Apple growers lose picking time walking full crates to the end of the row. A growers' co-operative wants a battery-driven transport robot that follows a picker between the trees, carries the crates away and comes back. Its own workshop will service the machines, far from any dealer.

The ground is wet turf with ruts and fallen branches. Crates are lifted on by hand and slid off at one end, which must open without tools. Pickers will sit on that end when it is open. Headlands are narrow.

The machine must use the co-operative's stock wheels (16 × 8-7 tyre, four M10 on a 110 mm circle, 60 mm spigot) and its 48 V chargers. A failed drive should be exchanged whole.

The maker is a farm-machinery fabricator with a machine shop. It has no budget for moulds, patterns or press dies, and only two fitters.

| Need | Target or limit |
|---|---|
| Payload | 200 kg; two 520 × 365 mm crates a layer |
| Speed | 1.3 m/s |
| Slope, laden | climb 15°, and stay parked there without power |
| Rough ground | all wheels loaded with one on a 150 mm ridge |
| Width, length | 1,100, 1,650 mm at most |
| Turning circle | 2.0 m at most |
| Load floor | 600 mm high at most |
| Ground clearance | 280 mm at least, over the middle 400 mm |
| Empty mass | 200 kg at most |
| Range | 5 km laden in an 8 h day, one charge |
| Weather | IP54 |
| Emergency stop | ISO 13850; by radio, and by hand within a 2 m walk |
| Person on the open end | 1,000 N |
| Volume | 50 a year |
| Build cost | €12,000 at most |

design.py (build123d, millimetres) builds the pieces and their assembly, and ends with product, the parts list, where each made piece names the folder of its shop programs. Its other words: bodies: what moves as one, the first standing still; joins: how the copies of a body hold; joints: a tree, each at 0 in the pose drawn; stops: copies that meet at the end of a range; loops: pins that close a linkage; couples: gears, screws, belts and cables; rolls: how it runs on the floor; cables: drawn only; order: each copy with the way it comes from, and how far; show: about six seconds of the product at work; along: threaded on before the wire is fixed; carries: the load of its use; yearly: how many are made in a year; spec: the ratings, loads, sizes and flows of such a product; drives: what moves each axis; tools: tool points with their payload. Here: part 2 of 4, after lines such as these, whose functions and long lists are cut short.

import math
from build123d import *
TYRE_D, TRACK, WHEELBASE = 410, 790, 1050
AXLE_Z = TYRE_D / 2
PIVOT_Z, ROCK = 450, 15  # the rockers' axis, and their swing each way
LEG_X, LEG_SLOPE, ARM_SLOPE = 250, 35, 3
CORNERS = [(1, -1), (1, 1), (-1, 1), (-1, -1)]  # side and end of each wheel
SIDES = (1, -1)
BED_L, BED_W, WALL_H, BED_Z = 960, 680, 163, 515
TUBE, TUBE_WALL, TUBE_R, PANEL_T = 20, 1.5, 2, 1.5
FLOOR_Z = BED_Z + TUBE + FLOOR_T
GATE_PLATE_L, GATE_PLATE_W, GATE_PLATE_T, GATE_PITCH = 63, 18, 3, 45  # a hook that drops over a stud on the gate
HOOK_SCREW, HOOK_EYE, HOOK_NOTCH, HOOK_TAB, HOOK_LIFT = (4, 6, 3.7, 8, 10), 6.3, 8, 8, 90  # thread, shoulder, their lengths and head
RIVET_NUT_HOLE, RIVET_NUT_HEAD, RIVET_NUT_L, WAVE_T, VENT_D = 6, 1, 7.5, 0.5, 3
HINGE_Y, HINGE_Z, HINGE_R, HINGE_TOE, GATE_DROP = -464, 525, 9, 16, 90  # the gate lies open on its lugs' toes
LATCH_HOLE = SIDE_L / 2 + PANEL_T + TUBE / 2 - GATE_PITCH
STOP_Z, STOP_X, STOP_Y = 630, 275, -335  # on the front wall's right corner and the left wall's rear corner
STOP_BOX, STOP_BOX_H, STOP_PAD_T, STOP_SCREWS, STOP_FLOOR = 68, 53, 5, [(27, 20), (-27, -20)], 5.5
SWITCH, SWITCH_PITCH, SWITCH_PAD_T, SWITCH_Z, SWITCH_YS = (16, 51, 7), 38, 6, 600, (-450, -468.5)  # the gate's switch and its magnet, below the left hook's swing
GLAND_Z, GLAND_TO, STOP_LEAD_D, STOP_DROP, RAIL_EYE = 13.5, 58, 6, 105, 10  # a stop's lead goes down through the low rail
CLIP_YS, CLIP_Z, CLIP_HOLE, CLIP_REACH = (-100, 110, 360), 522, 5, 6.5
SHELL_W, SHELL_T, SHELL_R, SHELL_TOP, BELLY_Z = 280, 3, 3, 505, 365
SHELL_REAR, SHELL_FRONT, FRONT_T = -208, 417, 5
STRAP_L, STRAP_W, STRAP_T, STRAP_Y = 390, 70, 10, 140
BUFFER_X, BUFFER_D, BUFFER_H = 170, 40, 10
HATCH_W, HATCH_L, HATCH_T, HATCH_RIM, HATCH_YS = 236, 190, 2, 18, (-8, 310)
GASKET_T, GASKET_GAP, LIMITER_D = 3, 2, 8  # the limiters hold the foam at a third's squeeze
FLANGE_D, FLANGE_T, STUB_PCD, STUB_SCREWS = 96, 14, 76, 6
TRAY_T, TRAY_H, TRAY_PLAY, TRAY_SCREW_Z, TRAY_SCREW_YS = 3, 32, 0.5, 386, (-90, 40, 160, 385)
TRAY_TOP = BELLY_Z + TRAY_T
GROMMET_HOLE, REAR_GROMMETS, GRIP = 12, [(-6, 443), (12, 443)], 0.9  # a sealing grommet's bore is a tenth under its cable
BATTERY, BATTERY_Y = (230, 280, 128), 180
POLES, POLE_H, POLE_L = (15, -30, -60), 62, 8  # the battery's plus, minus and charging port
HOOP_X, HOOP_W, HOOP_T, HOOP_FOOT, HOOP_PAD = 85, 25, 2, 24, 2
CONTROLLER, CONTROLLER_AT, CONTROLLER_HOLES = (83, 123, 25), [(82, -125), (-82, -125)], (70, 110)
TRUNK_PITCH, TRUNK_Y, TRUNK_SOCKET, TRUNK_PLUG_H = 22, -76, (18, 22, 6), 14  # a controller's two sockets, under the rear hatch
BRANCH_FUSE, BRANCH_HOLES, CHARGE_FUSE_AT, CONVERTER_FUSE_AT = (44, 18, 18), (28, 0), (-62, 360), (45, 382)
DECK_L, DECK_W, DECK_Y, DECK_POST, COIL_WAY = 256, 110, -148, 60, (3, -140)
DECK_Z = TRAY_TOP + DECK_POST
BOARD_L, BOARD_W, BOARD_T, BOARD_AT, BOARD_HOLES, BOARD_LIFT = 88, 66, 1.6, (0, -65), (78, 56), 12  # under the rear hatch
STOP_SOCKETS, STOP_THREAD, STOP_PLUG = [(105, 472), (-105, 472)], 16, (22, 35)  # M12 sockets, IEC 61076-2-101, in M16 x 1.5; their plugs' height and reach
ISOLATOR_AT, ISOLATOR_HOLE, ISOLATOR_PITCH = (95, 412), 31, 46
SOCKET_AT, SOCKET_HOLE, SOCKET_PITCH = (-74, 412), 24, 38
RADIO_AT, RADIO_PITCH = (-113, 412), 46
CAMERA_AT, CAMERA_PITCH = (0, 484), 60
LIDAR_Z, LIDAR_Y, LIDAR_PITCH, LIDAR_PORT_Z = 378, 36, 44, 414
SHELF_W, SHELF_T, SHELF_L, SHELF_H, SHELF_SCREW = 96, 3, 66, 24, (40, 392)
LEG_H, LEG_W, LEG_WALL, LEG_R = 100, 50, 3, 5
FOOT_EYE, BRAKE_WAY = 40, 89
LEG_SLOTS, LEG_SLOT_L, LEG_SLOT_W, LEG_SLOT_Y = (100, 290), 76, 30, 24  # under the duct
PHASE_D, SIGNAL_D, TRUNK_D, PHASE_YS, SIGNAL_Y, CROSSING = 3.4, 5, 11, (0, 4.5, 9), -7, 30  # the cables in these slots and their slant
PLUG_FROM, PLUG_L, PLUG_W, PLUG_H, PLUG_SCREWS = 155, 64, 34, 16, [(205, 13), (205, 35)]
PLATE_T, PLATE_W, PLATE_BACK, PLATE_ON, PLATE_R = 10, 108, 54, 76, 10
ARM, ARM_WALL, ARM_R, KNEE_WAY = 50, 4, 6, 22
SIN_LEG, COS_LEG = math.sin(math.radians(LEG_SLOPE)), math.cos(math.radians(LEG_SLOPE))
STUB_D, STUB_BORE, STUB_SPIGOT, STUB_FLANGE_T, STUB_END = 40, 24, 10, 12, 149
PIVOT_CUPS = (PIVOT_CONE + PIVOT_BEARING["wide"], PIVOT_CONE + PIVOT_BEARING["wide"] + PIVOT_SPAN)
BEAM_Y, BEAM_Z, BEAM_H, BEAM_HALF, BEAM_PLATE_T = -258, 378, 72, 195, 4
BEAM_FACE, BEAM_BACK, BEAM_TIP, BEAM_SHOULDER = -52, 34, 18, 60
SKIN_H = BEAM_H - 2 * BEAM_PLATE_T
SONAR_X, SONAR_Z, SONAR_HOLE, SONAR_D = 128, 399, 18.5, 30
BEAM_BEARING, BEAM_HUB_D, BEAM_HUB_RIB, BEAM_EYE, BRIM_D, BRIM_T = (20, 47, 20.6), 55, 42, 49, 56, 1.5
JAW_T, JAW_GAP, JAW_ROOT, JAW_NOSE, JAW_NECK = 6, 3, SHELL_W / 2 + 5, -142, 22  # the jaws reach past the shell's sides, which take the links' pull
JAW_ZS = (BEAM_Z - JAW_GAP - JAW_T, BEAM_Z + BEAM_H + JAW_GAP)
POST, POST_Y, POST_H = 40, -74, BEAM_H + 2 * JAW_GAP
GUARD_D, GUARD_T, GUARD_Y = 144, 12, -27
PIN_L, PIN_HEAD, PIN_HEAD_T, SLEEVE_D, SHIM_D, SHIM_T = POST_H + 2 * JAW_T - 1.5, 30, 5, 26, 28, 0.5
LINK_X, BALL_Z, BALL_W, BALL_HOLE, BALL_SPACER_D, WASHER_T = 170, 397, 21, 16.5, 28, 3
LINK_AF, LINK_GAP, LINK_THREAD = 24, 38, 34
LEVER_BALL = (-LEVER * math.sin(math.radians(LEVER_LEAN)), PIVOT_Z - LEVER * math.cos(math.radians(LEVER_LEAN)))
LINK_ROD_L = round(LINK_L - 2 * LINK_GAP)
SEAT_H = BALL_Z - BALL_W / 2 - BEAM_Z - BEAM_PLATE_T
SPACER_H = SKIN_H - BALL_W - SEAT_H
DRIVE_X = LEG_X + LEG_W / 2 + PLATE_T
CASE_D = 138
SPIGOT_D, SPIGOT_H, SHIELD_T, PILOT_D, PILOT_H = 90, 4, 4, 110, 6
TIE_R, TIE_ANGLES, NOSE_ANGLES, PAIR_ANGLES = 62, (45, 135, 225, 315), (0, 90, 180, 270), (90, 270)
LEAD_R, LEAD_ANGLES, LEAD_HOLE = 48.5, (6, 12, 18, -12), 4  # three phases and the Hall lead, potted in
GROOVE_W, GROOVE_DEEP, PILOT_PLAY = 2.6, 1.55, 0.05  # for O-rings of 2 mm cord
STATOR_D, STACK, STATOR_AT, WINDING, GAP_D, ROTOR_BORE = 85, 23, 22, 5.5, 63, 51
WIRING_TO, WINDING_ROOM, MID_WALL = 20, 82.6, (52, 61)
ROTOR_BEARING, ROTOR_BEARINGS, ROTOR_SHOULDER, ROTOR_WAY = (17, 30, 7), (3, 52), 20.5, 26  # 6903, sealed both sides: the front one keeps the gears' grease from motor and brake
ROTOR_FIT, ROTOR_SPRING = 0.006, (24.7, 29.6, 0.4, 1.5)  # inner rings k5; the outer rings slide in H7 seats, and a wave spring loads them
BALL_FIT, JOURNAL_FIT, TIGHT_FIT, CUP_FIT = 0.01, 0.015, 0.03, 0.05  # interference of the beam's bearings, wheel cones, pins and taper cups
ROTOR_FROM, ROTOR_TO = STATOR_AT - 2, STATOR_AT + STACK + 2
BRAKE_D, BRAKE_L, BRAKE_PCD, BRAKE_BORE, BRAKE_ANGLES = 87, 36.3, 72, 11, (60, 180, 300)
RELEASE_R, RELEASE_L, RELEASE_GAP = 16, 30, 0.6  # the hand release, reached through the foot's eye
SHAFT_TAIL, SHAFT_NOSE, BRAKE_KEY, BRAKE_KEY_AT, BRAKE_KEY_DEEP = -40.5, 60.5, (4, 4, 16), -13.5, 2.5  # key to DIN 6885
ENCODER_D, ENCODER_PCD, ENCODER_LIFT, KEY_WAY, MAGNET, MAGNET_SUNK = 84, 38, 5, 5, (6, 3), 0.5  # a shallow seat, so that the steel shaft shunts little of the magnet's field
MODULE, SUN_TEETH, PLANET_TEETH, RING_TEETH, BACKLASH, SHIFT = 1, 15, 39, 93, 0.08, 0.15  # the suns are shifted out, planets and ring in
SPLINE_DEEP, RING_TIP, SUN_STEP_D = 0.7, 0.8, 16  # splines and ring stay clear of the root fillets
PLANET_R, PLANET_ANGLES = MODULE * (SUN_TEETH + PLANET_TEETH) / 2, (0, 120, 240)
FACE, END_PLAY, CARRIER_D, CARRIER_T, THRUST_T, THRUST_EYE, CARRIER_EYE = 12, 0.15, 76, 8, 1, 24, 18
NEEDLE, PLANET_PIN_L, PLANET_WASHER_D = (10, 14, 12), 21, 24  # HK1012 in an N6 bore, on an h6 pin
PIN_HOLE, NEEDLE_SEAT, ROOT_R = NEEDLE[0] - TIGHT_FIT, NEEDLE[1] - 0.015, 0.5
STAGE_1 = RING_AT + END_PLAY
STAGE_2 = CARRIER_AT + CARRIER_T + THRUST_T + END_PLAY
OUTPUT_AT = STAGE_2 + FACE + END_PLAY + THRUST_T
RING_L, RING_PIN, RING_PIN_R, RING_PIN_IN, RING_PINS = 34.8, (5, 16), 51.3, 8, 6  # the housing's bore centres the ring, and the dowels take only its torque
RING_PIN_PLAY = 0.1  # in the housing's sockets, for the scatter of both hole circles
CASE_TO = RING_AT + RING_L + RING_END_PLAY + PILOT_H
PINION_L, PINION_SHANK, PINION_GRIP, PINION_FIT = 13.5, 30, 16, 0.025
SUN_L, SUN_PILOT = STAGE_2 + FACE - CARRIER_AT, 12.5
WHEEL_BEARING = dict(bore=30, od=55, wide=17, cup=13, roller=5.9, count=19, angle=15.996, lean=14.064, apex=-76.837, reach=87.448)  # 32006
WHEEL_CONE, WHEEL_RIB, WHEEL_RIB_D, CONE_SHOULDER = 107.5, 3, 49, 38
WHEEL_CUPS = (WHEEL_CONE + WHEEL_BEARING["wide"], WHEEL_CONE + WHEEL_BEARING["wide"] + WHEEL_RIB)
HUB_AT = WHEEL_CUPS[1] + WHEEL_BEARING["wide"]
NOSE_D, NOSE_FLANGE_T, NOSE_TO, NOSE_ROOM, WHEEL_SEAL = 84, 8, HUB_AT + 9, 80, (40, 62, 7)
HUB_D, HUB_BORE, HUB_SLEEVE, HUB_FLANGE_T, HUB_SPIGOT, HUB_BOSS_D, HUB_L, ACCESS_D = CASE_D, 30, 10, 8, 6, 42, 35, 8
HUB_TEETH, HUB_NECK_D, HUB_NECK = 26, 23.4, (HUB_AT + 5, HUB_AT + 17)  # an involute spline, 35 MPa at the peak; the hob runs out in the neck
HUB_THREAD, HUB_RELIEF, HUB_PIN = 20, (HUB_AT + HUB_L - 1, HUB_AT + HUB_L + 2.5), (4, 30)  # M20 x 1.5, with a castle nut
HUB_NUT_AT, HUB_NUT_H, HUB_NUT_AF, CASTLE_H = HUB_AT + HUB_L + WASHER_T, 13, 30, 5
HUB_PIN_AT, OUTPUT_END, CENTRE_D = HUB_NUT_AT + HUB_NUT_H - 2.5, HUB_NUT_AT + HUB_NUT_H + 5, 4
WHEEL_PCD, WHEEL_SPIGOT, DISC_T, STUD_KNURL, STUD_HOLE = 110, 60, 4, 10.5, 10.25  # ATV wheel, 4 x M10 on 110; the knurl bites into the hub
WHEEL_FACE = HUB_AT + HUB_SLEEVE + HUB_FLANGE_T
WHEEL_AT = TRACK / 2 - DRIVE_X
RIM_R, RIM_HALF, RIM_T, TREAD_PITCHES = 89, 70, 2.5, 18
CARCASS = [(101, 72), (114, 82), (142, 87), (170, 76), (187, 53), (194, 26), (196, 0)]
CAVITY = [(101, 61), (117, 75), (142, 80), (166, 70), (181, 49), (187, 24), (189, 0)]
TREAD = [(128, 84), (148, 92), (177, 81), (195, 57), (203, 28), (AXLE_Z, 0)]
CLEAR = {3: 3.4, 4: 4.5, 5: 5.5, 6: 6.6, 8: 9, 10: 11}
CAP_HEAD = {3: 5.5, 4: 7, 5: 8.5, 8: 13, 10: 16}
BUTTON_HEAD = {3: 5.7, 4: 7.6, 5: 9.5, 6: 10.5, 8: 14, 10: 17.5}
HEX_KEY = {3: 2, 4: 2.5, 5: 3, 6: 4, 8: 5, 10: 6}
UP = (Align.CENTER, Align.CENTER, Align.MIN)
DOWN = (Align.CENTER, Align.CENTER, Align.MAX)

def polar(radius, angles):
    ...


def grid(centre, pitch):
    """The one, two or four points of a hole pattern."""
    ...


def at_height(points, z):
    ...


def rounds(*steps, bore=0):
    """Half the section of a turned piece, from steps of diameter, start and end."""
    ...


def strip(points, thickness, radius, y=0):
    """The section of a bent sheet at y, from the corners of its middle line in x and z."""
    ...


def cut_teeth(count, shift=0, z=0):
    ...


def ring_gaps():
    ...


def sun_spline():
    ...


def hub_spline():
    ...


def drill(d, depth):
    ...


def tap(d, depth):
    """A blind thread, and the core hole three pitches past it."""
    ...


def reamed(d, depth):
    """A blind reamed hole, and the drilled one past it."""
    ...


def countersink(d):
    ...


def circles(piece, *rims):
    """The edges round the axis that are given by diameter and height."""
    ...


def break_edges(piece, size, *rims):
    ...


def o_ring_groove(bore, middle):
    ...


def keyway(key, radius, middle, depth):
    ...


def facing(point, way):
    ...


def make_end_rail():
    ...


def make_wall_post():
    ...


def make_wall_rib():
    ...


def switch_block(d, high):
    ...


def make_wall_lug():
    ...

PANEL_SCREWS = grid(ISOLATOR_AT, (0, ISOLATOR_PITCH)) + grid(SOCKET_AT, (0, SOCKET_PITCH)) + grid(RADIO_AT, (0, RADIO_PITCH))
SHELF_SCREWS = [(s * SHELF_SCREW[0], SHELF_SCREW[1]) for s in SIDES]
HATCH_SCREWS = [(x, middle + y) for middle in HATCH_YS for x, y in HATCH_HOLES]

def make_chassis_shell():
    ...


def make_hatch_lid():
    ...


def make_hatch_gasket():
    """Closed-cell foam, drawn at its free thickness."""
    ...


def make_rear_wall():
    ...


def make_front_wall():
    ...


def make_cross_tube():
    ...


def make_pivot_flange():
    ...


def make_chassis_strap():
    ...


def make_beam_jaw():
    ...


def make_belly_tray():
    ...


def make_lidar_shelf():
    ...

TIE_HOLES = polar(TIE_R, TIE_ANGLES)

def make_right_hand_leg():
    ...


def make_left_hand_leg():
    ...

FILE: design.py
def make_beam_hub():
    seat, wide = BEAM_BEARING[1] - BALL_FIT, BEAM_BEARING[2]
    with BuildPart() as hub:
        revolve(rounds((BEAM_HUB_D, 0, SKIN_H), bore=BEAM_HUB_RIB), Axis.Z)
        revolve(rounds((seat, 0, wide), (seat, SKIN_H - wide, SKIN_H)), Axis.Z, mode=Mode.SUBTRACT)
        break_edges(hub, 0.8, (seat, 0), (seat, SKIN_H))
    return hub.part


def sleeve(outside, bore, length):
    with BuildPart() as ring:
        revolve(rounds((outside, 0, length), bore=bore), Axis.Z)
        break_edges(ring, 0.3, (outside, 0), (outside, length), (bore, 0), (bore, length))
    return ring.part


def make_beam_collar():
    """Its brim keeps rain and grit from the bearing."""
    length, bore = BEAM_PLATE_T + JAW_GAP - SHIM_T, BEAM_BEARING[0] + 0.2
    with BuildPart() as collar:
        revolve(rounds((SLEEVE_D, 0, length), (BRIM_D, length - BRIM_T, length), bore=bore), Axis.Z)
        break_edges(collar, 0.3, (SLEEVE_D, 0), (bore, 0), (bore, length))
    return collar.part


def make_beam_sleeve():
    return sleeve(SLEEVE_D, BEAM_BEARING[0] + 0.2, SKIN_H - 2 * BEAM_BEARING[2])


def ball_collar(length):
    """It tapers toward the ball, so that the rod end can tilt."""
    with BuildPart() as collar:
        revolve(rounds((BALL_SPACER_D, 0, length), bore=BALL_HOLE), Axis.Z)
        break_edges(collar, 3, (BALL_SPACER_D, length))
    return collar.part


def make_ball_seat():
    return ball_collar(SEAT_H)


def make_ball_spacer():
    """Faced to suit the welded beam, so that the bolt clamps solid."""
    return ball_collar(SPACER_H)


def make_beam_pin():
    shank = BEAM_BEARING[0] - 0.02
    with BuildPart() as pin:
        revolve(rounds((shank, -PIN_L, 0), (PIN_HEAD, 0, PIN_HEAD_T)), Axis.Z)
        break_edges(pin, 1, (shank, -PIN_L), (PIN_HEAD, PIN_HEAD_T))
        with Locations(facing((0, 0, -PIN_L), (0, 0, -1))):
            tap(10, 22)
    return pin.part


def make_jaw_post():
    with BuildPart() as post:
        Box(POST, POST, POST_H)
        with Locations([facing((0, 0, s * POST_H / 2), (0, 0, s)) for s in SIDES]):
            tap(8, 20)
    return post.part


def make_guard_disc():
    with BuildPart() as disc:
        revolve(rounds((GUARD_D, 0, GUARD_T)), Axis.Z)
        break_edges(disc, 3, (GUARD_D, 0))
        break_edges(disc, 1, (GUARD_D, GUARD_T))
        for d, y in ((10, 0), (8, POST_Y)):
            with Locations((0, y - GUARD_Y, GUARD_T)):
                drill(CLEAR[d], GUARD_T)
    return disc.part


def make_link_rod():
    """Hexagon bar, tapped for the rod ends; half turns of these level the bed."""
    with BuildPart() as rod:
        with BuildSketch():
            RegularPolygon(LINK_AF / 2, 6, major_radius=False)
        extrude(amount=LINK_ROD_L / 2, both=True)
        with Locations([facing((0, 0, s * LINK_ROD_L / 2), (0, 0, s)) for s in SIDES]):
            tap(16, LINK_THREAD)
    return rod.part


# ======================================================================== Wheel drive
LEAD_HOLES = polar(LEAD_R, LEAD_ANGLES)
RING_HOLES = polar(RING_PIN_R, [360 * (k + 0.5) / RING_PINS for k in range(RING_PINS)])
RING_SEAT, RING_SOCKET = (RING_PIN[0], RING_PIN_IN), (RING_PIN[0] + RING_PIN_PLAY, RING_PIN[1] - RING_PIN_IN - THRUST_T + 0.5)  # the m6 dowels are tight in the ring and slide into the housing
PLANET_HOLES = polar(PLANET_R, PLANET_ANGLES)
PILOT = PILOT_D - PILOT_PLAY


def make_end_shield():
    """Steel, since the brake's disc rubs on its back."""
    top, spigot, seat = SHIELD_T + PILOT_H, SPIGOT_D - PILOT_PLAY, ROTOR_BEARING[1] + 0.01
    with BuildPart() as shield:
        revolve(rounds((spigot, -SPIGOT_H, 0), (CASE_D, 0, SHIELD_T), (PILOT, SHIELD_T, top), bore=ROTOR_WAY), Axis.Z)
        revolve(rounds((seat, ROTOR_BEARINGS[0] - ROTOR_SPRING[3], top)), Axis.Z, mode=Mode.SUBTRACT)
        o_ring_groove(PILOT_D, SHIELD_T + PILOT_H / 2)
        break_edges(shield, 0.5, (spigot, -SPIGOT_H), (PILOT, top), (seat, top), (CASE_D, 0))
        for d, places in ((CLEAR[8], TIE_HOLES), (CLEAR[4], polar(TIE_R, PAIR_ANGLES)), (LEAD_HOLE, LEAD_HOLES), (4, polar(BRAKE_PCD / 2, BRAKE_ANGLES))):
            with Locations(at_height(places, top)):
                drill(d, top + SPIGOT_H)
        with Locations([facing(p, (0, 0, -1)) for p in at_height(polar(TIE_R, PAIR_ANGLES), 0)]):
            countersink(4)
    return shield.part


def make_motor_housing():
    stator, seat = STATOR_D + 0.05, ROTOR_BEARING[1] + 0.01
    with BuildPart() as housing:
        revolve(rounds((CASE_D, SHIELD_T, CASE_TO), bore=ROTOR_WAY), Axis.Z)
        motor_side = (PILOT_D, SHIELD_T, WIRING_TO), (stator, WIRING_TO, STATOR_AT + STACK), (WINDING_ROOM, STATOR_AT + STACK, MID_WALL[0]), (seat, MID_WALL[0], MID_WALL[0] + ROTOR_BEARING[2])
        revolve(rounds(*motor_side, (PILOT_D, MID_WALL[1], CASE_TO)), Axis.Z, mode=Mode.SUBTRACT)
        break_edges(housing, 0.8, (PILOT_D, SHIELD_T), (stator, WIRING_TO), (seat, MID_WALL[0]), (PILOT_D, CASE_TO), (CASE_D, SHIELD_T), (CASE_D, CASE_TO))
        with Locations(at_height(TIE_HOLES, CASE_TO)):
            drill(CLEAR[8], CASE_TO)
        with Locations(at_height(polar(TIE_R, NOSE_ANGLES), CASE_TO)):
            tap(5, 10)
        with Locations([facing(p, (0, 0, -1)) for p in at_height(polar(TIE_R, PAIR_ANGLES), SHIELD_T)]):
            tap(4, 10)
        with Locations(at_height(RING_HOLES, MID_WALL[1])):
            reamed(*RING_SOCKET)
    return housing.part


def make_rotor_shaft():
    journal, drum, tail = ROTOR_BEARING[0] + ROTOR_FIT, ROTOR_BORE - 0.03, BRAKE_BORE - 0.02
    shoulders = (ROTOR_BEARINGS[0] + ROTOR_BEARING[2], ROTOR_BEARINGS[1])
    with BuildPart() as shaft:
        revolve(rounds((tail, SHAFT_TAIL, -SPIGOT_H), (journal, -SPIGOT_H, SHAFT_NOSE), (ROTOR_SHOULDER, *shoulders), (drum, ROTOR_FROM, ROTOR_TO), (ROTOR_BORE + 4, ROTOR_TO, ROTOR_TO + 2)), Axis.Z)
        revolve(rounds((MAGNET[0] + 0.1, SHAFT_TAIL, SHAFT_TAIL + MAGNET_SUNK), (NEEDLE[0], SHAFT_NOSE - PINION_SHANK - 2, SHAFT_NOSE)), Axis.Z, mode=Mode.SUBTRACT)
        break_edges(shaft, 0.5, (tail, SHAFT_TAIL), (journal, -SPIGOT_H), (journal, SHAFT_NOSE), (drum, ROTOR_FROM))
        break_edges(shaft, 0.6, (NEEDLE[0], SHAFT_NOSE))
        keyway(BRAKE_KEY, BRAKE_BORE / 2, BRAKE_KEY_AT, BRAKE_KEY_DEEP)
    return shaft.part


def make_motor_pinion():
    """Only the shank's far end is tight, so that it doesn't swell the shaft under its bearing."""
    shank, neck = NEEDLE[0] + PINION_FIT, NEEDLE[0] - 0.01
    with BuildPart() as pinion:
        revolve(rounds((shank, -PINION_SHANK, PINION_GRIP - PINION_SHANK), (neck, PINION_GRIP - PINION_SHANK, 0)), Axis.Z)
        break_edges(pinion, 0.5, (shank, -PINION_SHANK))
        extrude(cut_teeth(SUN_TEETH, SHIFT), amount=PINION_L, dir=(0, 0, 1))
        fillet(circles(pinion, (neck, 0)), ROOT_R)
    return pinion.part


def make_sun_gear():
    """Its teeth also spline it to the first carrier. There their tips are turned down, and the step bears on the carrier's face."""
    with BuildPart() as sun:
        revolve(rounds((NEEDLE[0], SUN_L, SUN_L + SUN_PILOT)), Axis.Z)
        break_edges(sun, 0.5, (NEEDLE[0], SUN_L + SUN_PILOT))
        extrude(cut_teeth(SUN_TEETH, SHIFT), amount=SUN_L, dir=(0, 0, 1))
        revolve(rounds((2 * SUN_STEP_D, 0, CARRIER_T), bore=SUN_STEP_D), Axis.Z, mode=Mode.SUBTRACT)
        fillet(circles(sun, (NEEDLE[0], SUN_L)), ROOT_R)
    return sun.part


def make_planet_gear():
    with BuildPart() as planet:
        extrude(cut_teeth(PLANET_TEETH, -SHIFT), amount=FACE, dir=(0, 0, 1))
        Hole(NEEDLE_SEAT / 2)
        break_edges(planet, 0.4, (NEEDLE_SEAT, 0), (NEEDLE_SEAT, FACE))
    return planet.part


def make_planet_carrier():
    with BuildPart() as carrier:
        revolve(rounds((CARRIER_D, 0, CARRIER_T)), Axis.Z)
        break_edges(carrier, 0.5, (CARRIER_D, 0), (CARRIER_D, CARRIER_T))
        extrude(sun_spline(), amount=CARRIER_T, dir=(0, 0, 1), mode=Mode.SUBTRACT)
        with Locations(at_height(PLANET_HOLES, CARRIER_T)):
            drill(PIN_HOLE, CARRIER_T)
    return carrier.part


def make_ring_gear():
    with BuildPart() as ring:
        revolve(rounds((PILOT, 0, RING_L)), Axis.Z)
        break_edges(ring, 0.5, (PILOT, 0), (PILOT, RING_L))
        extrude(ring_gaps(), amount=RING_L, dir=(0, 0, 1), mode=Mode.SUBTRACT)
        with Locations([facing(p, (0, 0, -1)) for p in at_height(RING_HOLES, 0)]):
            reamed(*RING_SEAT)
    return ring.part


def make_thrust_disc():
    with BuildPart() as disc:
        with BuildSketch():
            Circle(PILOT_D / 2 - 0.6)
            Circle(THRUST_EYE / 2, mode=Mode.SUBTRACT)
            with PolarLocations(PILOT_D / 2, RING_PINS, 180 / RING_PINS):
                SlotCenterToCenter(PILOT_D - 2 * RING_PIN_R, RING_PIN[0] + 0.4, mode=Mode.SUBTRACT)
        extrude(amount=THRUST_T)
    return disc.part


def make_carrier_disc():
    """The second stage's planets run against it."""
    with BuildPart() as disc:
        with BuildSketch():
            Circle(CARRIER_D / 2)
            Circle(CARRIER_EYE / 2, mode=Mode.SUBTRACT)
        extrude(amount=THRUST_T)
    return disc.part


def make_output_shaft():
    """Its flange is the second planet carrier; its end is splined for the hub and threaded for the nut."""
    journal, seat = WHEEL_BEARING["bore"] + JOURNAL_FIT, HUB_BORE - 0.02
    with BuildPart() as shaft:
        outside = (CARRIER_D, OUTPUT_AT, OUTPUT_AT + CARRIER_T), (CONE_SHOULDER, OUTPUT_AT, WHEEL_CONE), (journal, WHEEL_CONE, HUB_AT - 1), (seat, HUB_AT - 1, HUB_NECK[0]), (HUB_NECK_D, *HUB_NECK)
        revolve(rounds(*outside, (HUB_THREAD - 2.4, HUB_NECK[1], HUB_RELIEF[1]), (HUB_THREAD, HUB_RELIEF[1], OUTPUT_END)), Axis.Z)
        revolve(rounds((NEEDLE_SEAT, OUTPUT_AT, OUTPUT_AT + NEEDLE[2] + 1)), Axis.Z, mode=Mode.SUBTRACT)
        break_edges(shaft, 0.5, (CARRIER_D, OUTPUT_AT), (CARRIER_D, OUTPUT_AT + CARRIER_T), (seat, HUB_NECK[0]), (NEEDLE_SEAT, OUTPUT_AT))
        break_edges(shaft, 1, (HUB_THREAD, OUTPUT_END))
        extrude(cut_teeth(HUB_TEETH, z=HUB_NECK[1]), amount=HUB_RELIEF[0] - HUB_NECK[1], dir=(0, 0, 1))
        with Locations(at_height(PLANET_HOLES, OUTPUT_AT + CARRIER_T)):
            drill(PIN_HOLE, CARRIER_T)
        with Locations((0, 0, OUTPUT_END)):
            Cone(0, CENTRE_D / 2, CENTRE_D / 2 / math.tan(math.radians(30)), align=DOWN, mode=Mode.SUBTRACT)  # for the tailstock
        with Locations(facing((HUB_THREAD / 2, 0, HUB_PIN_AT), (1, 0, 0))):
            drill(HUB_PIN[0], HUB_THREAD)
    return shaft.part


def make_bearing_nose():
    start, flange, seat, seal = CASE_TO - PILOT_H, CASE_TO + NOSE_FLANGE_T, WHEEL_BEARING["od"] - CUP_FIT, NOSE_TO - WHEEL_SEAL[2] - 0.3
    with BuildPart() as nose:
        revolve(rounds((PILOT, start, CASE_TO), (CASE_D, CASE_TO, flange), (NOSE_D, flange, NOSE_TO), bore=WHEEL_RIB_D), Axis.Z)
        revolve(rounds((NOSE_ROOM, start, WHEEL_CONE), (seat, WHEEL_CONE, WHEEL_CUPS[0]), (seat, WHEEL_CUPS[1], seal), (WHEEL_SEAL[1], seal, NOSE_TO)), Axis.Z, mode=Mode.SUBTRACT)
        o_ring_groove(PILOT_D, CASE_TO - PILOT_H / 2)
        break_edges(nose, 0.5, (PILOT, start), (seat, WHEEL_CONE), (seat, seal), (WHEEL_SEAL[1], NOSE_TO), (NOSE_D, NOSE_TO), (CASE_D, flange))
        for d, angles in ((8, TIE_ANGLES), (5, NOSE_ANGLES)):
            with Locations(at_height(polar(TIE_R, angles), flange)):
                drill(CLEAR[d], NOSE_FLANGE_T)
    return nose.part


def make_cone_spacer():
    """Faced to suit its pair of bearings, so that the hub's nut clamps them free of play."""
    return sleeve(CONE_SHOULDER, WHEEL_BEARING["bore"] + 0.2, WHEEL_RIB)


def make_wheel_hub():
    face, spigot, spline = HUB_SLEEVE + HUB_FLANGE_T, WHEEL_SPIGOT - 0.1, HUB_NECK[1] - HUB_AT - 1
    with BuildPart() as hub:
        revolve(rounds((WHEEL_SEAL[0], 0, HUB_SLEEVE), (HUB_D, HUB_SLEEVE, face), (spigot, face, face + HUB_SPIGOT), (HUB_BOSS_D, face, HUB_L)), Axis.Z)
        revolve(rounds((HUB_BORE, 0, spline)), Axis.Z, mode=Mode.SUBTRACT)
        break_edges(hub, 0.8, (WHEEL_SEAL[0], 0), (HUB_D, HUB_SLEEVE), (HUB_D, face), (spigot, face + HUB_SPIGOT), (HUB_BOSS_D, HUB_L), (HUB_BORE, 0))
        extrude(hub_spline(), amount=HUB_L, dir=(0, 0, 1), mode=Mode.SUBTRACT)
        with Locations(at_height(polar(WHEEL_PCD / 2, TIE_ANGLES), face)):
            drill(STUD_HOLE, HUB_FLANGE_T)
        with Locations(at_height(polar(TIE_R, NOSE_ANGLES), face)):
            drill(ACCESS_D, HUB_FLANGE_T)  # a key reaches the tie screws here, so that a drive comes off whole
    return hub.part


BRAKE_HOLES, ENCODER_HOLES = [polar(pcd / 2, (90, 210, 330)) for pcd in (BRAKE_PCD, ENCODER_PCD)]
RELEASE_HOLES = polar(RELEASE_R, (0, 180))


def make_encoder_board():
    with BuildPart() as board:
        with BuildSketch():
            Circle(ENCODER_D / 2)
            with Locations(ENCODER_HOLES):
                Circle(1.6, mode=Mode.SUBTRACT)
            with Locations(RELEASE_HOLES):
                Circle(KEY_WAY / 2, mode=Mode.SUBTRACT)  # a key passes, the screws' heads don't
        extrude(amount=BOARD_T)
    return board.part


# ======================================================================== Bought: fasteners
def socket(size, z, depth):
    with BuildSketch(Plane.XY.offset(z)) as hexagon:
        RegularPolygon(size / 2, 6, major_radius=False)
    extrude(hexagon.sketch, amount=-depth, mode=Mode.SUBTRACT)


def make_cap_screw(d, length):
    with BuildPart() as screw:
        revolve(rounds((d, -length, 0), (CAP_HEAD[d], 0, d)), Axis.Z)
        break_edges(screw, 0.08 * d, (d, -length), (CAP_HEAD[d], d))
        socket(0.8 * d, d, 0.55 * d)
    return screw.part


def make_button_screw(d, length):
    radius, high = BUTTON_HEAD[d] / 2, 0.55 * d
    with BuildPart() as screw:
        with BuildSketch(Plane.XZ):
            with BuildLine():
                Polyline((0.45 * radius, high), (0, high), (0, -length), (0.4 * d, -length), (d / 2, 0.1 * d - length), (d / 2, 0), (radius, 0), (radius, 0.15 * high))
                RadiusArc((0.45 * radius, high), (radius, 0.15 * high), 1.2 * radius)
            make_face()
        revolve(axis=Axis.Z)
        socket(HEX_KEY[d], high, 0.6 * high)
    return screw.part


def make_countersunk_screw(d, length):
    with BuildPart() as screw:
        Cone(d / 2, 1.12 * d, 0.62 * d, align=DOWN)
        Cylinder(d / 2, length, align=DOWN)
        socket(HEX_KEY[d], 0, 0.4 * d)
    return screw.part


def make_shoulder_screw(d, shoulder, length, thread, head):
    """Its shoulder stands on z = 0."""
    with BuildPart() as screw:
        revolve(rounds((d, -thread, 0), (shoulder, 0, length), (head, length, length + 0.42 * head)), Axis.Z)
        break_edges(screw, 0.4, (d, -thread), (head, length + 0.42 * head))
        socket(HEX_KEY[d], length + 0.42 * head, 0.25 * head)
    return screw.part


def make_rivet_nut():
    """As set, with its collar behind the tube's wall."""
    return make_turned((9, 0, RIVET_NUT_HEAD), (RIVET_NUT_HOLE, -RIVET_NUT_L, 0), (8, -TUBE_WALL - 1, -TUBE_WALL), bore=HOOK_SCREW[0])


def make_castle_nut():
    with BuildPart() as nut:
        add(make_hexagon(HUB_NUT_AF, HUB_NUT_H, HUB_THREAD))
        with Locations([Pos(0, 0, HUB_NUT_H) * Rot(0, 0, a) for a in (30, 90, 150)]):
            Box(2 * HUB_NUT_AF, HUB_PIN[0] + 0.5, CASTLE_H, align=DOWN, mode=Mode.SUBTRACT)
    return nut.part


def make_wheel_stud():
    """The knurl cuts its own grooves in the hub, and is drawn at its mean diameter"""
    with BuildPart() as stud:
        revolve(rounds((17, -4, 0), (STUD_HOLE + 0.08, 0, 7), (10, 7, 28)), Axis.Z)
        break_edges(stud, 0.8, (17, -4), (10, 28))
    return stud.part


def make_hexagon(flats, high, bore=0, shank=None, collar=None):
    """A nut or standoff with a bore; a bolt with a shank; a flange or a nylon insert as a collar."""
    with BuildPart() as piece:
        with BuildSketch():
            RegularPolygon(flats / 2, 6, major_radius=False)
        extrude(amount=high)
        if shank:
            Cylinder(shank[0] / 2, shank[1], align=DOWN)
        if collar:
            revolve(rounds(collar), Axis.Z)
        if bore:
            Hole(bore / 2)
    return piece.part


def make_turned(*steps, bore=0):
    with BuildPart() as piece:
        revolve(rounds(*steps, bore=bore), Axis.Z)
    return piece.part


def make_dowel(d, length):
    with BuildPart() as pin:
        Cylinder(d / 2, length, align=UP)
        chamfer(pin.edges().filter_by(GeomType.CIRCLE), 0.5)
    return pin.part


def make_key(width, height, length):
    with BuildPart() as key:
        with BuildSketch():
            SlotOverall(length, width)
        extrude(amount=height)
    return key.part


def make_lock_nut():
    with BuildPart() as nut:
        revolve(rounds((58, 0, 9), bore=STUB_D), Axis.Z)
        break_edges(nut, 3, (58, 0))
        with PolarLocations(29, 4):
            Box(5, 6, 9, align=UP, mode=Mode.SUBTRACT)
    return nut.part


# ======================================================================== Bought: bearings and seals
def make_ball_ring(size, inner, rows=1):
    """The inner ring carries the balls, each row drawn as one ring."""
    bore, outside, wide = size
    parting, ball = bore + 0.32 * (outside - bore), 0.1 * (outside - bore)
    small, large = (bore, parting) if inner else (parting + 0.2, outside)
    with BuildPart() as ring:
        revolve(rounds((large, 0, wide), bore=small), Axis.Z)
        break_edges(ring, 0.3, *[(bore if inner else outside, z) for z in (0, wide)])
        with Locations([(0, 0, wide * (k + 0.5) / rows) for k in range(rows)]):
            Torus(parting / 2, ball + (0 if inner else 0.03), mode=Mode.ADD if inner else Mode.SUBTRACT)
    return ring.part


def make_taper_cup(b):
    slope = math.tan(math.radians(b["angle"]))
    with BuildPart() as ring:
        Cylinder(b["od"] / 2, b["cup"], align=UP)
        fillet(ring.edges().filter_by(GeomType.CIRCLE).sort_by(Axis.Z)[0], 1)
        Cone(0.04 - b["apex"] * slope, 0.04 + (b["cup"] - b["apex"]) * slope, b["cup"], align=UP, mode=Mode.SUBTRACT)
    return ring.part

def make_taper_cone(b):
    """The inner ring with its rollers and cage."""
    half, lean = math.radians(b["angle"] - b["lean"]), math.radians(b["lean"])
    wide, roller, long = b["wide"], b["roller"], 0.68 * b["wide"]
    low, high = 0.13 * wide, 0.81 * wide  # the raceway lies between two ribs
    r_low, r_high = [(z - b["apex"]) * math.tan(lean - half) + 0.05 for z in (low, high)]
    cage, flare = (b["bore"] + b["od"]) / 4 + 0.2 * roller, 0.41 * wide * math.tan(lean)
    with BuildPart() as ring:
        with Locations((0, 0, (low + high) / 2)):
            Cone(cage - flare, cage + flare, 0.82 * wide)
            Cone(cage - flare - 0.12 * roller, cage + flare - 0.12 * roller, 0.82 * wide, mode=Mode.SUBTRACT)
        with Locations([Rot(0, 0, 360 * k / b["count"]) * Pos(0, 0, b["apex"]) * Rot(0, b["lean"], 0) * Pos(0, 0, b["reach"]) for k in range(b["count"])]):
            Cone((b["reach"] - long / 2) * math.tan(half), (b["reach"] + long / 2) * math.tan(half), long)
        with BuildSketch(Plane.XZ):
            Polygon((b["bore"] / 2, 0), (r_low + 0.12 * roller, 0), (r_low + 0.12 * roller, low), (r_low, low), (r_high, high), (r_high + 0.35 * roller, high), (r_high + 0.35 * roller, wide), (b["bore"] / 2, wide), align=None)
        revolve(axis=Axis.Z)
        break_edges(ring, 0.8, (b["bore"], wide))
    return ring.part


def make_needle_cup():
    bore, outside, wide = NEEDLE
    with BuildPart() as cup:
        Cylinder(outside / 2, wide, align=UP)
        fillet(cup.edges().filter_by(GeomType.CIRCLE), 0.4)
        revolve(rounds((bore + 0.6, 0, wide), (outside - 1, 0.5, wide - 0.5)), Axis.Z, mode=Mode.SUBTRACT)
    return cup.part


def make_needle_cage():
    bore, _, wide = NEEDLE
    with BuildPart() as cage:
        revolve(rounds((bore + 2.25, 0.6, wide - 0.6), bore=bore + 0.9), Axis.Z)
        with Locations((0, 0, wide / 2)):
            with PolarLocations(bore / 2 + 0.75, 18):
                Cylinder(0.74, wide - 2.2)
    return cage.part


def make_shaft_seal(shaft, outside, wide):
    r, room = shaft / 2, (outside - shaft) / 2
    case = [(0.93, 0), (1, 0.1), (1, 0.9), (0.93, 1), (0.76, 1), (0.72, 0.95), (0.72, 0.28)]
    lips = [(0.3, 0.28), (0.25, 0.42), (0.4, 0.62), (0.36, 0.88), (0.3, 0.95), (0.23, 0.95), (0, 0.72), (0.2, 0.28), (0, 0.1), (0, 0.04), (0.22, 0)]
    with BuildPart() as seal:
        with BuildSketch(Plane.XZ):
            Polygon(*[(r + a * room, b * wide) for a, b in case], *[(r + a * wide, b * wide) for a, b in lips], align=None)
        revolve(axis=Axis.Z)
    return seal.part


def make_o_ring(bore):
    with BuildPart() as ring:
        Torus(bore / 2 + 1, 1)
    return ring.part


def make_wave_spring(bore, outside, thick, high):
    """Three waves, at their working height."""
    wave = (high - thick) / 2
    edge = lambda d: Edge.make_spline([(*polar(d / 2, [a])[0], wave * (1 + math.cos(math.radians(3 * a)))) for a in range(0, 360, 10)], periodic=True)
    with BuildPart() as spring:
        extrude(Face.make_surface_from_curves(edge(bore), edge(outside)), amount=thick, dir=(0, 0, 1))
    return spring.part


def make_rod_end_body():
    with BuildPart() as body:
        Cylinder(21, 15, rotation=(90, 0, 0))
        fillet(body.edges().filter_by(GeomType.CIRCLE), 2.25)
        with BuildSketch(Plane.XZ):
            Polygon((0, -66), (6.6, -66), (8, -64), (8, -26), (9, -23), (9.3, -17.6), (0, -17.6), align=None)
        revolve(axis=Axis.Z)
        Sphere(14.32, mode=Mode.SUBTRACT)
    return body.part


def make_rod_end_ball():
    with BuildPart() as ball:
        Sphere(14.29)
        Box(28.58, BALL_W, 28.58, mode=Mode.INTERSECT)
        Cylinder(8, BALL_W, rotation=(90, 0, 0), mode=Mode.SUBTRACT)
    return ball.part


# ======================================================================== Bought: motor, brake, wheel
def make_stator_stack():
    with BuildPart() as stack:
        revolve(rounds((STATOR_D, 0, STACK), bore=GAP_D), Axis.Z)
        with PolarLocations(GAP_D / 2, 18):
            Box(2.4, 1.2, STACK, align=UP, mode=Mode.SUBTRACT)  # slot mouths between the teeth
    return stack.part


def make_stator_winding():
    """The two end windings; the coil sides lie inside the stack."""
    with BuildPart() as winding:
        revolve(rounds((STATOR_D - 4.4, -WINDING, 0), (STATOR_D - 4.4, STACK, STACK + WINDING), bore=GAP_D + 2.6), Axis.Z)
        ends = winding.edges().filter_by(GeomType.CIRCLE).group_by(Axis.Z)
        chamfer(ends[0] + ends[-1], 1.5)
        with Locations((0, 0, -WINDING), (0, 0, STACK + WINDING)):
            with PolarLocations(36.5, 18):
                Box(10, 1, 1.5 * WINDING, mode=Mode.SUBTRACT)  # between the coils
    return winding.part


def make_hall_board():
    """The Hall sensors' ring, with the tab at which phase and sensor leads leave."""
    with BuildPart() as board:
        revolve(rounds((77, -WINDING - 1.2, -WINDING), bore=GAP_D + 1), Axis.Z)
        with Locations((43, 0, -WINDING)):
            Box(15, 34, 2.5, align=DOWN)
    return board.part


def make_motor_rotor():
    with BuildPart() as rotor:
        revolve(rounds((GAP_D - 1.2, -2, STACK + 2), bore=ROTOR_BORE), Axis.Z)
        with Locations((0, 0, STACK / 2)):
            with PolarLocations(GAP_D / 2 - 0.6, 20):
                Box(6, 0.5, STACK + 4, mode=Mode.SUBTRACT)  # between the magnets
    return rotor.part


def make_brake_body():
    with BuildPart() as body:
        revolve(rounds((BRAKE_D, 11.2, BRAKE_L), bore=25), Axis.Z)
        break_edges(body, 0.9, (BRAKE_D, BRAKE_L))
        with Locations(BRAKE_HOLES):
            Cylinder(4, 12, align=UP)  # the sleeves that it stands on
            Hole(2.15)
        with Locations(at_height(RELEASE_HOLES, BRAKE_L)):
            drill(CLEAR[4], BRAKE_L)
        with Locations(at_height(ENCODER_HOLES, BRAKE_L)):
            drill(3, 7)
    return body.part


def make_brake_armature():
    with BuildPart() as plate:
        revolve(rounds((BRAKE_D - 1, 6, 11), bore=25), Axis.Z)
        with Locations(BRAKE_HOLES):
            Hole(4.2, 12)
        with Locations(RELEASE_HOLES):
            Hole(2, 12)  # screwed home, the release screws draw it off the disc
    return plate.part


def make_brake_disc():
    with BuildPart() as disc:
        revolve(rounds((62, 0, 6), (24, 0, 18), bore=BRAKE_BORE), Axis.Z)
        Box(BRAKE_KEY[0], BRAKE_BORE / 2 + 1.8, 18, align=(Align.CENTER, Align.MIN, Align.MIN), mode=Mode.SUBTRACT)
    return disc.part


def crown(half):
    """A curve over the tyre's crown, from one side to the other."""
    return Spline(*half, *[(r, -w) for r, w in half[-2::-1]])


def make_tyre():
    """Its axis is z. A chevron lug and a shoulder lug on each side make one pitch; the sides are half a pitch apart."""
    with BuildPart() as envelope:
        with BuildSketch(Plane.XZ):
            with BuildLine():
                tops = crown(TREAD)
                Line(tops @ 0, tops @ 1)
            make_face()
        revolve(axis=Axis.Z)
    with BuildPart() as lugs:
        with BuildSketch(Plane.YZ.offset(TREAD[0][0])):
            with BuildLine():
                ThreePointArc((-29, -2), (6, 15), (26, 47))
                Line((26, 47), (4, 50))
                ThreePointArc((4, 50), (-14, 24), (-29, -2))
            make_face()
            with BuildLine():
                ThreePointArc((34, 58), (42, 76), (45, 96))
                Polyline((45, 96), (27, 96), (15, 61), (34, 58))
            make_face()
        extrude(amount=AXLE_Z, dir=(1, 0, 0))
        add(envelope.part, mode=Mode.INTERSECT)
    with BuildPart() as tyre:
        with BuildSketch(Plane.XZ):
            with BuildLine():
                skin = crown(CARCASS)
                Polyline(skin @ 0, (CARCASS[0][0], RIM_HALF), (RIM_R + 3, RIM_HALF), (RIM_R, RIM_HALF - 3), (RIM_R, 3 - RIM_HALF), (RIM_R + 3, -RIM_HALF), (CARCASS[0][0], -RIM_HALF), skin @ 1)
            make_face()
        revolve(axis=Axis.Z)
        others = Rot(0, 0, 180 / TREAD_PITCHES) * mirror(lugs.part, Plane.XY, mode=Mode.PRIVATE)
        with PolarLocations(0, TREAD_PITCHES):
            add([*lugs.solids(), *others.solids()])
        with BuildSketch(Plane.XZ):
            with BuildLine():
                air = crown(CAVITY)
                Polyline(air @ 0, (RIM_R - 1, CAVITY[0][1] - 4), (RIM_R - 1, 4 - CAVITY[0][1]), air @ 1)
            make_face()
        revolve(axis=Axis.Z, mode=Mode.SUBTRACT)
    return tyre.part


def make_wheel_rim():
    seat, side, face = RIM_R - RIM_T / 2, RIM_HALF + RIM_T / 2, WHEEL_FACE - WHEEL_AT
    barrel = [(99, -77), (99, -side), (seat, -side), (seat, -10), (78.5, 0), (78.5, 32), (seat, 42), (seat, side), (99, side), (99, 77)]
    with BuildPart() as rim:
        revolve(strip(barrel, RIM_T, 1.5), Axis.Z)
        revolve(rounds((2 * seat, face, face + DISC_T), bore=WHEEL_SPIGOT), Axis.Z)
        with Locations(at_height(polar(WHEEL_PCD / 2, TIE_ANGLES), face + DISC_T)):
            drill(CLEAR[10], DISC_T)
        with Locations(facing((seat, 0, face + 10), (-1, 0, 0.5))):
            Cylinder(3.5, 18, align=UP)  # the valve
    return rim.part


# ======================================================================== Bought: electrics
def make_unit(size, holes, blocks=(), fins=0):
    """A cased unit on z = 0 with M4 inserts in its base; blocks are its terminals, as centre and size."""
    with BuildPart() as unit:
        Box(*size, align=UP)
        fillet(unit.edges().filter_by(Axis.Z), 3)
        if fins:
            with Locations((0, 0, size[2])):
                with GridLocations(size[0] / (fins + 1), 0, fins, 1):
                    Box(size[0] / (2 * fins + 2), size[1], 5, align=DOWN, mode=Mode.SUBTRACT)
        for centre, block in blocks:
            with Locations(centre):
                Box(*block)
        with Locations([facing(p, (0, 0, -1)) for p in at_height(grid((0, 0), holes), 0)]):
            drill(4, 9)
    return unit.part


def make_battery():
    with BuildPart() as battery:
        Box(*BATTERY, align=UP)
        fillet(battery.edges(), 4)
        with Locations([facing((x, BATTERY[1] / 2, POLE_H), (0, 1, 0)) for x in POLES]):
            Cylinder(9, POLE_L, align=UP)
    return battery.part


def make_panel_unit(size, pitch, front, behind):
    """A unit with a flange on z = 0 and two screw holes; front and behind are its round steps."""
    with BuildPart() as unit:
        with BuildSketch():
            RectangleRounded(*size, 5)
            with GridLocations(0, pitch, 1, 2):
                Circle(CLEAR[4] / 2, mode=Mode.SUBTRACT)
        extrude(amount=4)
        revolve(rounds(*front, behind), Axis.Z)
    return unit.part


def make_stop_box():
    """Its gland points along x; the screws sit in wells outside the lid's seal."""
    with BuildPart() as box:
        Box(STOP_BOX, STOP_BOX, STOP_BOX_H, align=UP)
        fillet(box.edges().filter_by(Axis.Z), 5)
        with Locations(facing((STOP_BOX / 2, 0, GLAND_Z), (1, 0, 0))):
            Cylinder(11, GLAND_TO - STOP_BOX / 2, align=UP)
        with Locations(at_height(STOP_SCREWS, STOP_BOX_H)):
            drill(CLEAR[4], STOP_BOX_H)
            drill(9, STOP_BOX_H - STOP_FLOOR)
    return box.part


def make_gate_switch():
    """The switch and its magnet have the same case."""
    return switch_block(CLEAR[4], SWITCH[2])


def make_stop_body():
    with BuildPart() as body:
        revolve(rounds((29.5, 0, 11)), Axis.Z)
        revolve(rounds((18.3, 5, 11)), Axis.Z, mode=Mode.SUBTRACT)
    return body.part


def make_stop_head():
    with BuildPart() as head:
        revolve(rounds((18, 10.2, 20), (40, 20, 39)), Axis.Z)
        fillet(head.edges().sort_by(Axis.Z)[-1], 9.5)
    return head.part


def make_stop_socket():
    with BuildPart() as half:
        revolve(rounds((STOP_THREAD, -12, 0), (20, 0, 4)), Axis.Z)
        with Locations((0, 0, 4)):
            drill(8.1, 8)
            Box(5.5, 1.6, 8, align=(Align.MIN, Align.CENTER, Align.MAX), mode=Mode.SUBTRACT)  # for the coding key
    return half.part


def make_stop_plug():
    """An angled plug; its lead leaves along x."""
    high, reach = STOP_PLUG
    with BuildPart() as plug:
        revolve(rounds((8, -3.5, 4), (15, 4, high + 8)), Axis.Z)
        with Locations((0, 0, 4)):
            Box(5.4, 1.5, 7.5, align=(Align.MIN, Align.CENTER, Align.MAX))  # the coding key
        with Locations(facing((0, 0, high), (1, 0, 0))):
            Cylinder(6, reach, align=UP)
    return plug.part


def make_cable_clip():
    with BuildPart() as clip:
        revolve(rounds((CLIP_HOLE + 1, -4, -TUBE_WALL), (CLIP_HOLE, -TUBE_WALL, 0), (9, 0, CLIP_REACH + 4.5)), Axis.Z)
        break_edges(clip, 1.5, (CLIP_HOLE + 1, -4))
        with Locations((0, 0, CLIP_REACH)):
            Cylinder(STOP_LEAD_D / 2, 10, rotation=(0, 90, 0), mode=Mode.SUBTRACT)
    return clip.part


def make_trunk_plug():
    with BuildPart() as plug:
        Box(*TRUNK_SOCKET[:2], TRUNK_PLUG_H, align=UP)
        chamfer(plug.edges().filter_by(Axis.Z).group_by(Axis.Y)[-1], 3)  # its key
    return plug.part


def make_motor_controller():
    sockets = [((s * TRUNK_PITCH / 2, TRUNK_Y - CONTROLLER_AT[0][1], CONTROLLER[2] + TRUNK_SOCKET[2] / 2 - 2.5), (*TRUNK_SOCKET[:2], TRUNK_SOCKET[2] + 5)) for s in SIDES]
    return make_unit(CONTROLLER, CONTROLLER_HOLES, sockets, 7)


def make_lidar():
    with BuildPart() as lidar:
        Box(60, 58, 46, align=UP)
        fillet(lidar.edges().filter_by(Axis.Z), 8)
        with Locations((0, 0, 46)):
            Cone(28, 24, 38, align=UP)
        with Locations([facing((s * LIDAR_PITCH / 2, 0, 0), (0, 0, -1)) for s in SIDES]):
            drill(4, 9)
    return lidar.part


def make_camera():
    with BuildPart() as camera:
        with BuildSketch():
            SlotOverall(90, 25)
        extrude(amount=25)
        with Locations((-25, 0, 25), (25, 0, 25)):
            drill(12, 1)
        with Locations([facing((s * CAMERA_PITCH / 2, 0, 0), (0, 0, -1)) for s in SIDES]):
            drill(3, 7)
    return camera.part


def make_drive_socket():
    with BuildPart() as half:
        Box(PLUG_L / 2, PLUG_W, PLUG_H, align=UP)
        chamfer(half.edges().filter_by(Axis.X).group_by(Axis.Z)[-1], 1)
        with Locations([(x - PLUG_FROM - 0.75 * PLUG_L, y - LEG_SLOT_Y, PLUG_H) for x, y in PLUG_SCREWS]):
            drill(CLEAR[3], PLUG_H)
            drill(6.2, PLUG_H - 7)
    return half.part


def make_drive_plug():
    with BuildPart() as half:
        Box(PLUG_L / 2, PLUG_W, PLUG_H, align=UP)
        chamfer(half.edges().filter_by(Axis.X).group_by(Axis.Z)[-1], 1)
    return half.part


def make_foot_bung():
    """A blind grommet, its membrane sunk."""
    with BuildPart() as bung:
        revolve(rounds((FOOT_EYE + 4, 0, 1.5), (FOOT_EYE, -LEG_WALL, 0), (FOOT_EYE + 2, -LEG_WALL - 1.2, -LEG_WALL)), Axis.Z)
        revolve(rounds((FOOT_EYE - 6, -2.5, 1.5)), Axis.Z, mode=Mode.SUBTRACT)
    return bung.part


def make_slot_grommet(way, *cables):
    """A blind oval grommet; its web is pierced for cables of a diameter and place, which cross it at a slant."""
    with BuildPart() as grommet:
        for more, low, high in ((4, 0, 1.5), (0, -LEG_WALL, 0), (2, -LEG_WALL - 1.2, -LEG_WALL)):
            with BuildSketch(Plane.XY.offset(low)):
                SlotOverall(LEG_SLOT_L + more, LEG_SLOT_W + more)
                if more:
                    SlotOverall(LEG_SLOT_L - 6, LEG_SLOT_W - 6, mode=Mode.SUBTRACT)
            extrude(amount=high - low)
        for d, y in cables:
            with Locations((0, y, -LEG_WALL / 2)):
                Cylinder(GRIP * d / 2, LEG_SLOT_L / 2, rotation=(0, way * (90 - CROSSING), 0), mode=Mode.SUBTRACT)
    return grommet.part


def make_grommet(hole, wall, bore):
    with BuildPart() as grommet:
        revolve(rounds((hole + 4, 0, 2), (hole, -wall, 0), (hole + 2, -wall - 1.5, -wall), bore=bore), Axis.Z)
        break_edges(grommet, 0.8, (hole + 4, 2), (hole + 2, -wall - 1.5))
    return grommet.part


def make_battery_pad():
    with BuildPart() as pad:
        Box(BATTERY[1] - 20, HOOP_W, 1.5 * HOOP_PAD, align=DOWN)
    return pad.part


# ======================================================================== Places
def frame(origin, x_dir, z_dir):
    return Location(Plane(origin, x_dir, z_dir))


def up(z, flip=False):
    return Pos(0, 0, z) * Rot(180 * flip, 0, 0)


def arm_frame(side, end):
    way = Vector(0, end * math.cos(math.radians(ARM_SLOPE)), -math.sin(math.radians(ARM_SLOPE)))
    return frame((side * LEG_X, 0, PIVOT_Z), way, (end, 0, 0))


def stop_lug_place(side, end):
    """The lug lies flat under its buffer at the end of the swing."""
    met = frame((side * (LEG_X - ARM / 2), end * STRAP_Y, SHELL_TOP - BUFFER_H - PIVOT_Z), (-side, 0, 0), (0, side, 0))
    return up(PIVOT_Z) * Rot(-end * ROCK, 0, 0) * met


DRIVES = [frame((s * DRIVE_X, e * WHEELBASE / 2, AXLE_Z), (0, -e * COS_LEG, SIN_LEG), (s, 0, 0)) for s, e in CORNERS]
HANDS = [-s * e for s, e in CORNERS]
LEGS = [d * up(-PLATE_T - LEG_W / 2) for d in DRIVES]
INNER_FACE = -PLATE_T - LEG_W  # of a leg, from its drive plate
BRAKES = [d * frame((0, 0, -SPIGOT_H), (0, -1, 0), (0, 0, -1)) for d in DRIVES]
PLANETS = [d * Rot(0, 0, a) * Pos(PLANET_R, 0, z) for d in DRIVES for z in (STAGE_1, STAGE_2) for a in PLANET_ANGLES]
NEEDLES = PLANETS + [d * up(OUTPUT_AT) for d in DRIVES]
WHEEL_BEARINGS = [d * up(z, flip) for d in DRIVES for z, flip in zip(WHEEL_CUPS, (True, False))]
PIVOTS = [frame((s * SHELL_W / 2, 0, PIVOT_Z), (0, s, 0), (s, 0, 0)) for s in SIDES]
PIVOT_BEARINGS = [p * up(z, flip) for p in PIVOTS for z, flip in zip(PIVOT_CUPS, (True, False))]
BEAM = Pos(0, BEAM_Y, BEAM_Z)
BEAM_BEARINGS = [BEAM * up(z) for z in (BEAM_PLATE_T, BEAM_H - BEAM_PLATE_T - BEAM_BEARING[2])]
SONARS = [facing((s * SONAR_X, BEAM_Y + BEAM_FACE, SONAR_Z), (0, -1, 0)) for s in SIDES]
LINK_WAY = Vector(0, BEAM_Y - LEVER_BALL[0], BALL_Z - LEVER_BALL[1]).normalized()
LEVER_BALLS = [Vector(s * LINK_X, *LEVER_BALL) for s in SIDES]
BEAM_BALLS = [Vector(s * LINK_X, BEAM_Y, BALL_Z) for s in SIDES]
LINKS = [frame((a + b) / 2, (1, 0, 0), LINK_WAY) for a, b in zip(LEVER_BALLS, BEAM_BALLS)]
WALL_MID = FLOOR_Z + WALL_H / 2
END_WALLS = [frame((0, e * (BED_L - TUBE) / 2, WALL_MID), (-e, 0, 0), (0, e, 0)) for e in SIDES]  # front wall, gate
SIDE_WALLS = [frame((s * (BED_W - TUBE) / 2, 0, WALL_MID), (0, s, 0), (s, 0, 0)) for s in SIDES]
TOP_RAIL, LOW_RAIL = Pos(0, (WALL_H - TUBE) / 2), Pos(0, (TUBE - WALL_H) / 2) * Rot(0, 0, 180)
HOOKS = [Vector(s * (BED_W / 2 + RIVET_NUT_HEAD + GATE_PLATE_T / 2), -LATCH_HOLE, FLOOR_Z + WALL_H - TUBE / 2) for s in SIDES]
RIVET_NUTS = [facing((s * BED_W / 2, hook.Y - along, hook.Z), (s, 0, 0)) for along in (0, GATE_PITCH) for s, hook in zip(SIDES, HOOKS)]  # the hooks' pivots, then the gate's studs
STOP_PADS = [frame((STOP_X, BED_L / 2 - TUBE, STOP_Z), (-1, 0, 0), (0, 1, 0)), frame((TUBE - BED_W / 2, STOP_Y, STOP_Z), (0, 1, 0), (-1, 0, 0))]
SWITCH_PLACES = [frame((-BED_W / 2, y, SWITCH_Z), (0, 1, 0), (-1, 0, 0)) for y in SWITCH_YS]  # on the left wall's rear post and on the gate
RAIL_EYES = [(STOP_X - STOP_DROP, (BED_L - TUBE) / 2), ((TUBE - BED_W) / 2, STOP_Y + STOP_DROP)]
TRUNK_PLUGS = [Pos(s * (CONTROLLER_AT[0][0] - e * TRUNK_PITCH / 2), TRUNK_Y, TRAY_TOP + CONTROLLER[2] + TRUNK_SOCKET[2]) for s, e in CORNERS]
SHEET_GROMMETS = [*[facing((x, SHELL_REAR, z), (0, -1, 0)) for x, z in REAR_GROMMETS], Pos(*COIL_WAY, DECK_Z + TRAY_T)]


def on_front(x, z, out=0):
    return frame((x, SHELL_FRONT + out, z), (-1, 0, 0), (0, 1, 0))


def on_hinge(x):
    return frame((x, HINGE_Y, HINGE_Z), (0, 1, 0), (1, 0, 0))


def from_below(points, z):
    return [Pos(x, y, z) * Rot(180, 0, 0) for x, y in points]


if __name__ == "__main__":
    end_rail, wall_post, wall_rib, wall_lug = make_end_rail(), make_wall_post(), make_wall_rib(), make_wall_lug()
    branch_fuse = make_unit(BRANCH_FUSE, BRANCH_HOLES, [((s * BRANCH_HOLES[0] / 2, 0, BRANCH_FUSE[2] + 1), (10, 10, 4)) for s in SIDES])
    legs = {1: make_right_hand_leg(), -1: make_left_hand_leg()}
    copies = lambda piece, places: [place * piece for place in places]
    each_drive = lambda piece, *places: [d * place * piece for d in DRIVES for place in places]
    each_pivot = lambda piece, *places: [p * place * piece for p in PIVOTS for place in places]
    around = lambda radius, angles, z, flip=False: [Pos(x, y) * up(z, flip) for x, y in polar(radius, angles)]
    inside_leg = lambda points, lift: [d * Pos(x, h * y) * up(INNER_FACE - lift, True) for d, h in zip(DRIVES, HANDS) for x, y in points]
    stop_links = [on_front(*at) * Rot(0, 0, 90 + 90 * s) for at, s in zip(STOP_SOCKETS, SIDES)]
    assembly = Compound(children=[
        make_chassis_shell(),  # Chassis shell-1
        frame((0, SHELL_REAR + SHELL_T, 0), (1, 0, 0), (0, -1, 0)) * make_rear_wall(),  # Rear wall-1
        frame((0, SHELL_FRONT, 0), (1, 0, 0), (0, -1, 0)) * make_front_wall(),  # Front wall-1
        frame((0, 0, PIVOT_Z), (1, 0, 0), (0, -1, 0)) * make_cross_tube(),  # Cross tube-1
        *each_pivot(make_pivot_flange(), up(-SHELL_T - FLANGE_T)),  # Pivot flange
        *copies(make_chassis_strap(), [Rot(0, 0, a) * Pos(0, STRAP_Y, SHELL_TOP + STRAP_T / 2) for a in (0, 180)]),  # Chassis strap
        *copies(make_beam_jaw(), [Pos(0, BEAM_Y, z) for z in JAW_ZS]),  # Beam jaw
        *copies(make_turned((BUFFER_D, -BUFFER_H, -2)), [Pos(s * BUFFER_X, e * STRAP_Y, SHELL_TOP) for s, e in CORNERS]),  # Buffer
        *copies(make_turned((BUFFER_D, -2, 0), (8, 0, 9)), [Pos(s * BUFFER_X, e * STRAP_Y, SHELL_TOP) for s, e in CORNERS]),  # Buffer stud
        *copies(make_hatch_lid(), [Pos(0, y, SHELL_TOP + GASKET_GAP) for y in HATCH_YS]),  # Hatch lid
        *copies(make_hatch_gasket(), [Pos(0, y, SHELL_TOP + GASKET_GAP) for y in HATCH_YS]),  # Hatch gasket
        *copies(make_turned((LIMITER_D, 0, GASKET_GAP), bore=5.3), [Pos(x, y, SHELL_TOP) for x, y in HATCH_SCREWS]),  # Hatch limiter
        *copies(make_button_screw(5, 10), [Pos(x, y, SHELL_TOP + GASKET_GAP + HATCH_T) for x, y in HATCH_SCREWS]),  # Hatch screw
        *copies(make_grommet(GROMMET_HOLE, SHELL_T, GRIP * 4), SHEET_GROMMETS),  # Grommet
        on_front(0, LIDAR_PORT_Z) * make_grommet(GROMMET_HOLE, FRONT_T, GRIP * 6),  # Lidar grommet-1
        *copies(make_stop_socket(), stop_links),  # Stop socket
        *copies(make_stop_plug(), stop_links),  # Stop plug
        on_front(*ISOLATOR_AT) * make_panel_unit((38, 60), ISOLATOR_PITCH, [(26, 4, 14), (32, 14, 30)], (30, -35, 0)),  # Isolator-1
        on_front(*SOCKET_AT) * make_panel_unit((30, 50), SOCKET_PITCH, [(26, 4, 12)], (23, -24, 0)),  # Charging socket-1
        on_front(*RADIO_AT) * make_panel_unit((36, 58), RADIO_PITCH, [(34, 4, 26)], (10, -12, 0)),  # Radio receiver-1
        *copies(make_button_screw(4, 8), [on_front(x, z, 4) for x, z in PANEL_SCREWS]),  # Panel screw
        on_front(*CAMERA_AT) * make_camera(),  # Stereo camera-1
        *copies(make_cap_screw(3, 10), [on_front(x, z) * up(-FRONT_T, True) for x, z in grid(CAMERA_AT, (CAMERA_PITCH, 0))]),  # Camera screw
        Pos(0, SHELL_FRONT, LIDAR_Z) * Rot(0, 0, 90) * make_lidar_shelf(),  # Lidar shelf-1
        *copies(make_button_screw(5, 8), [on_front(x, z, SHELF_T) for x, z in SHELF_SCREWS]),  # Shelf screw
        Pos(0, SHELL_FRONT + LIDAR_Y, LIDAR_Z) * make_lidar(),  # Lidar-1
        up(BELLY_Z) * make_belly_tray(),  # Belly tray-1
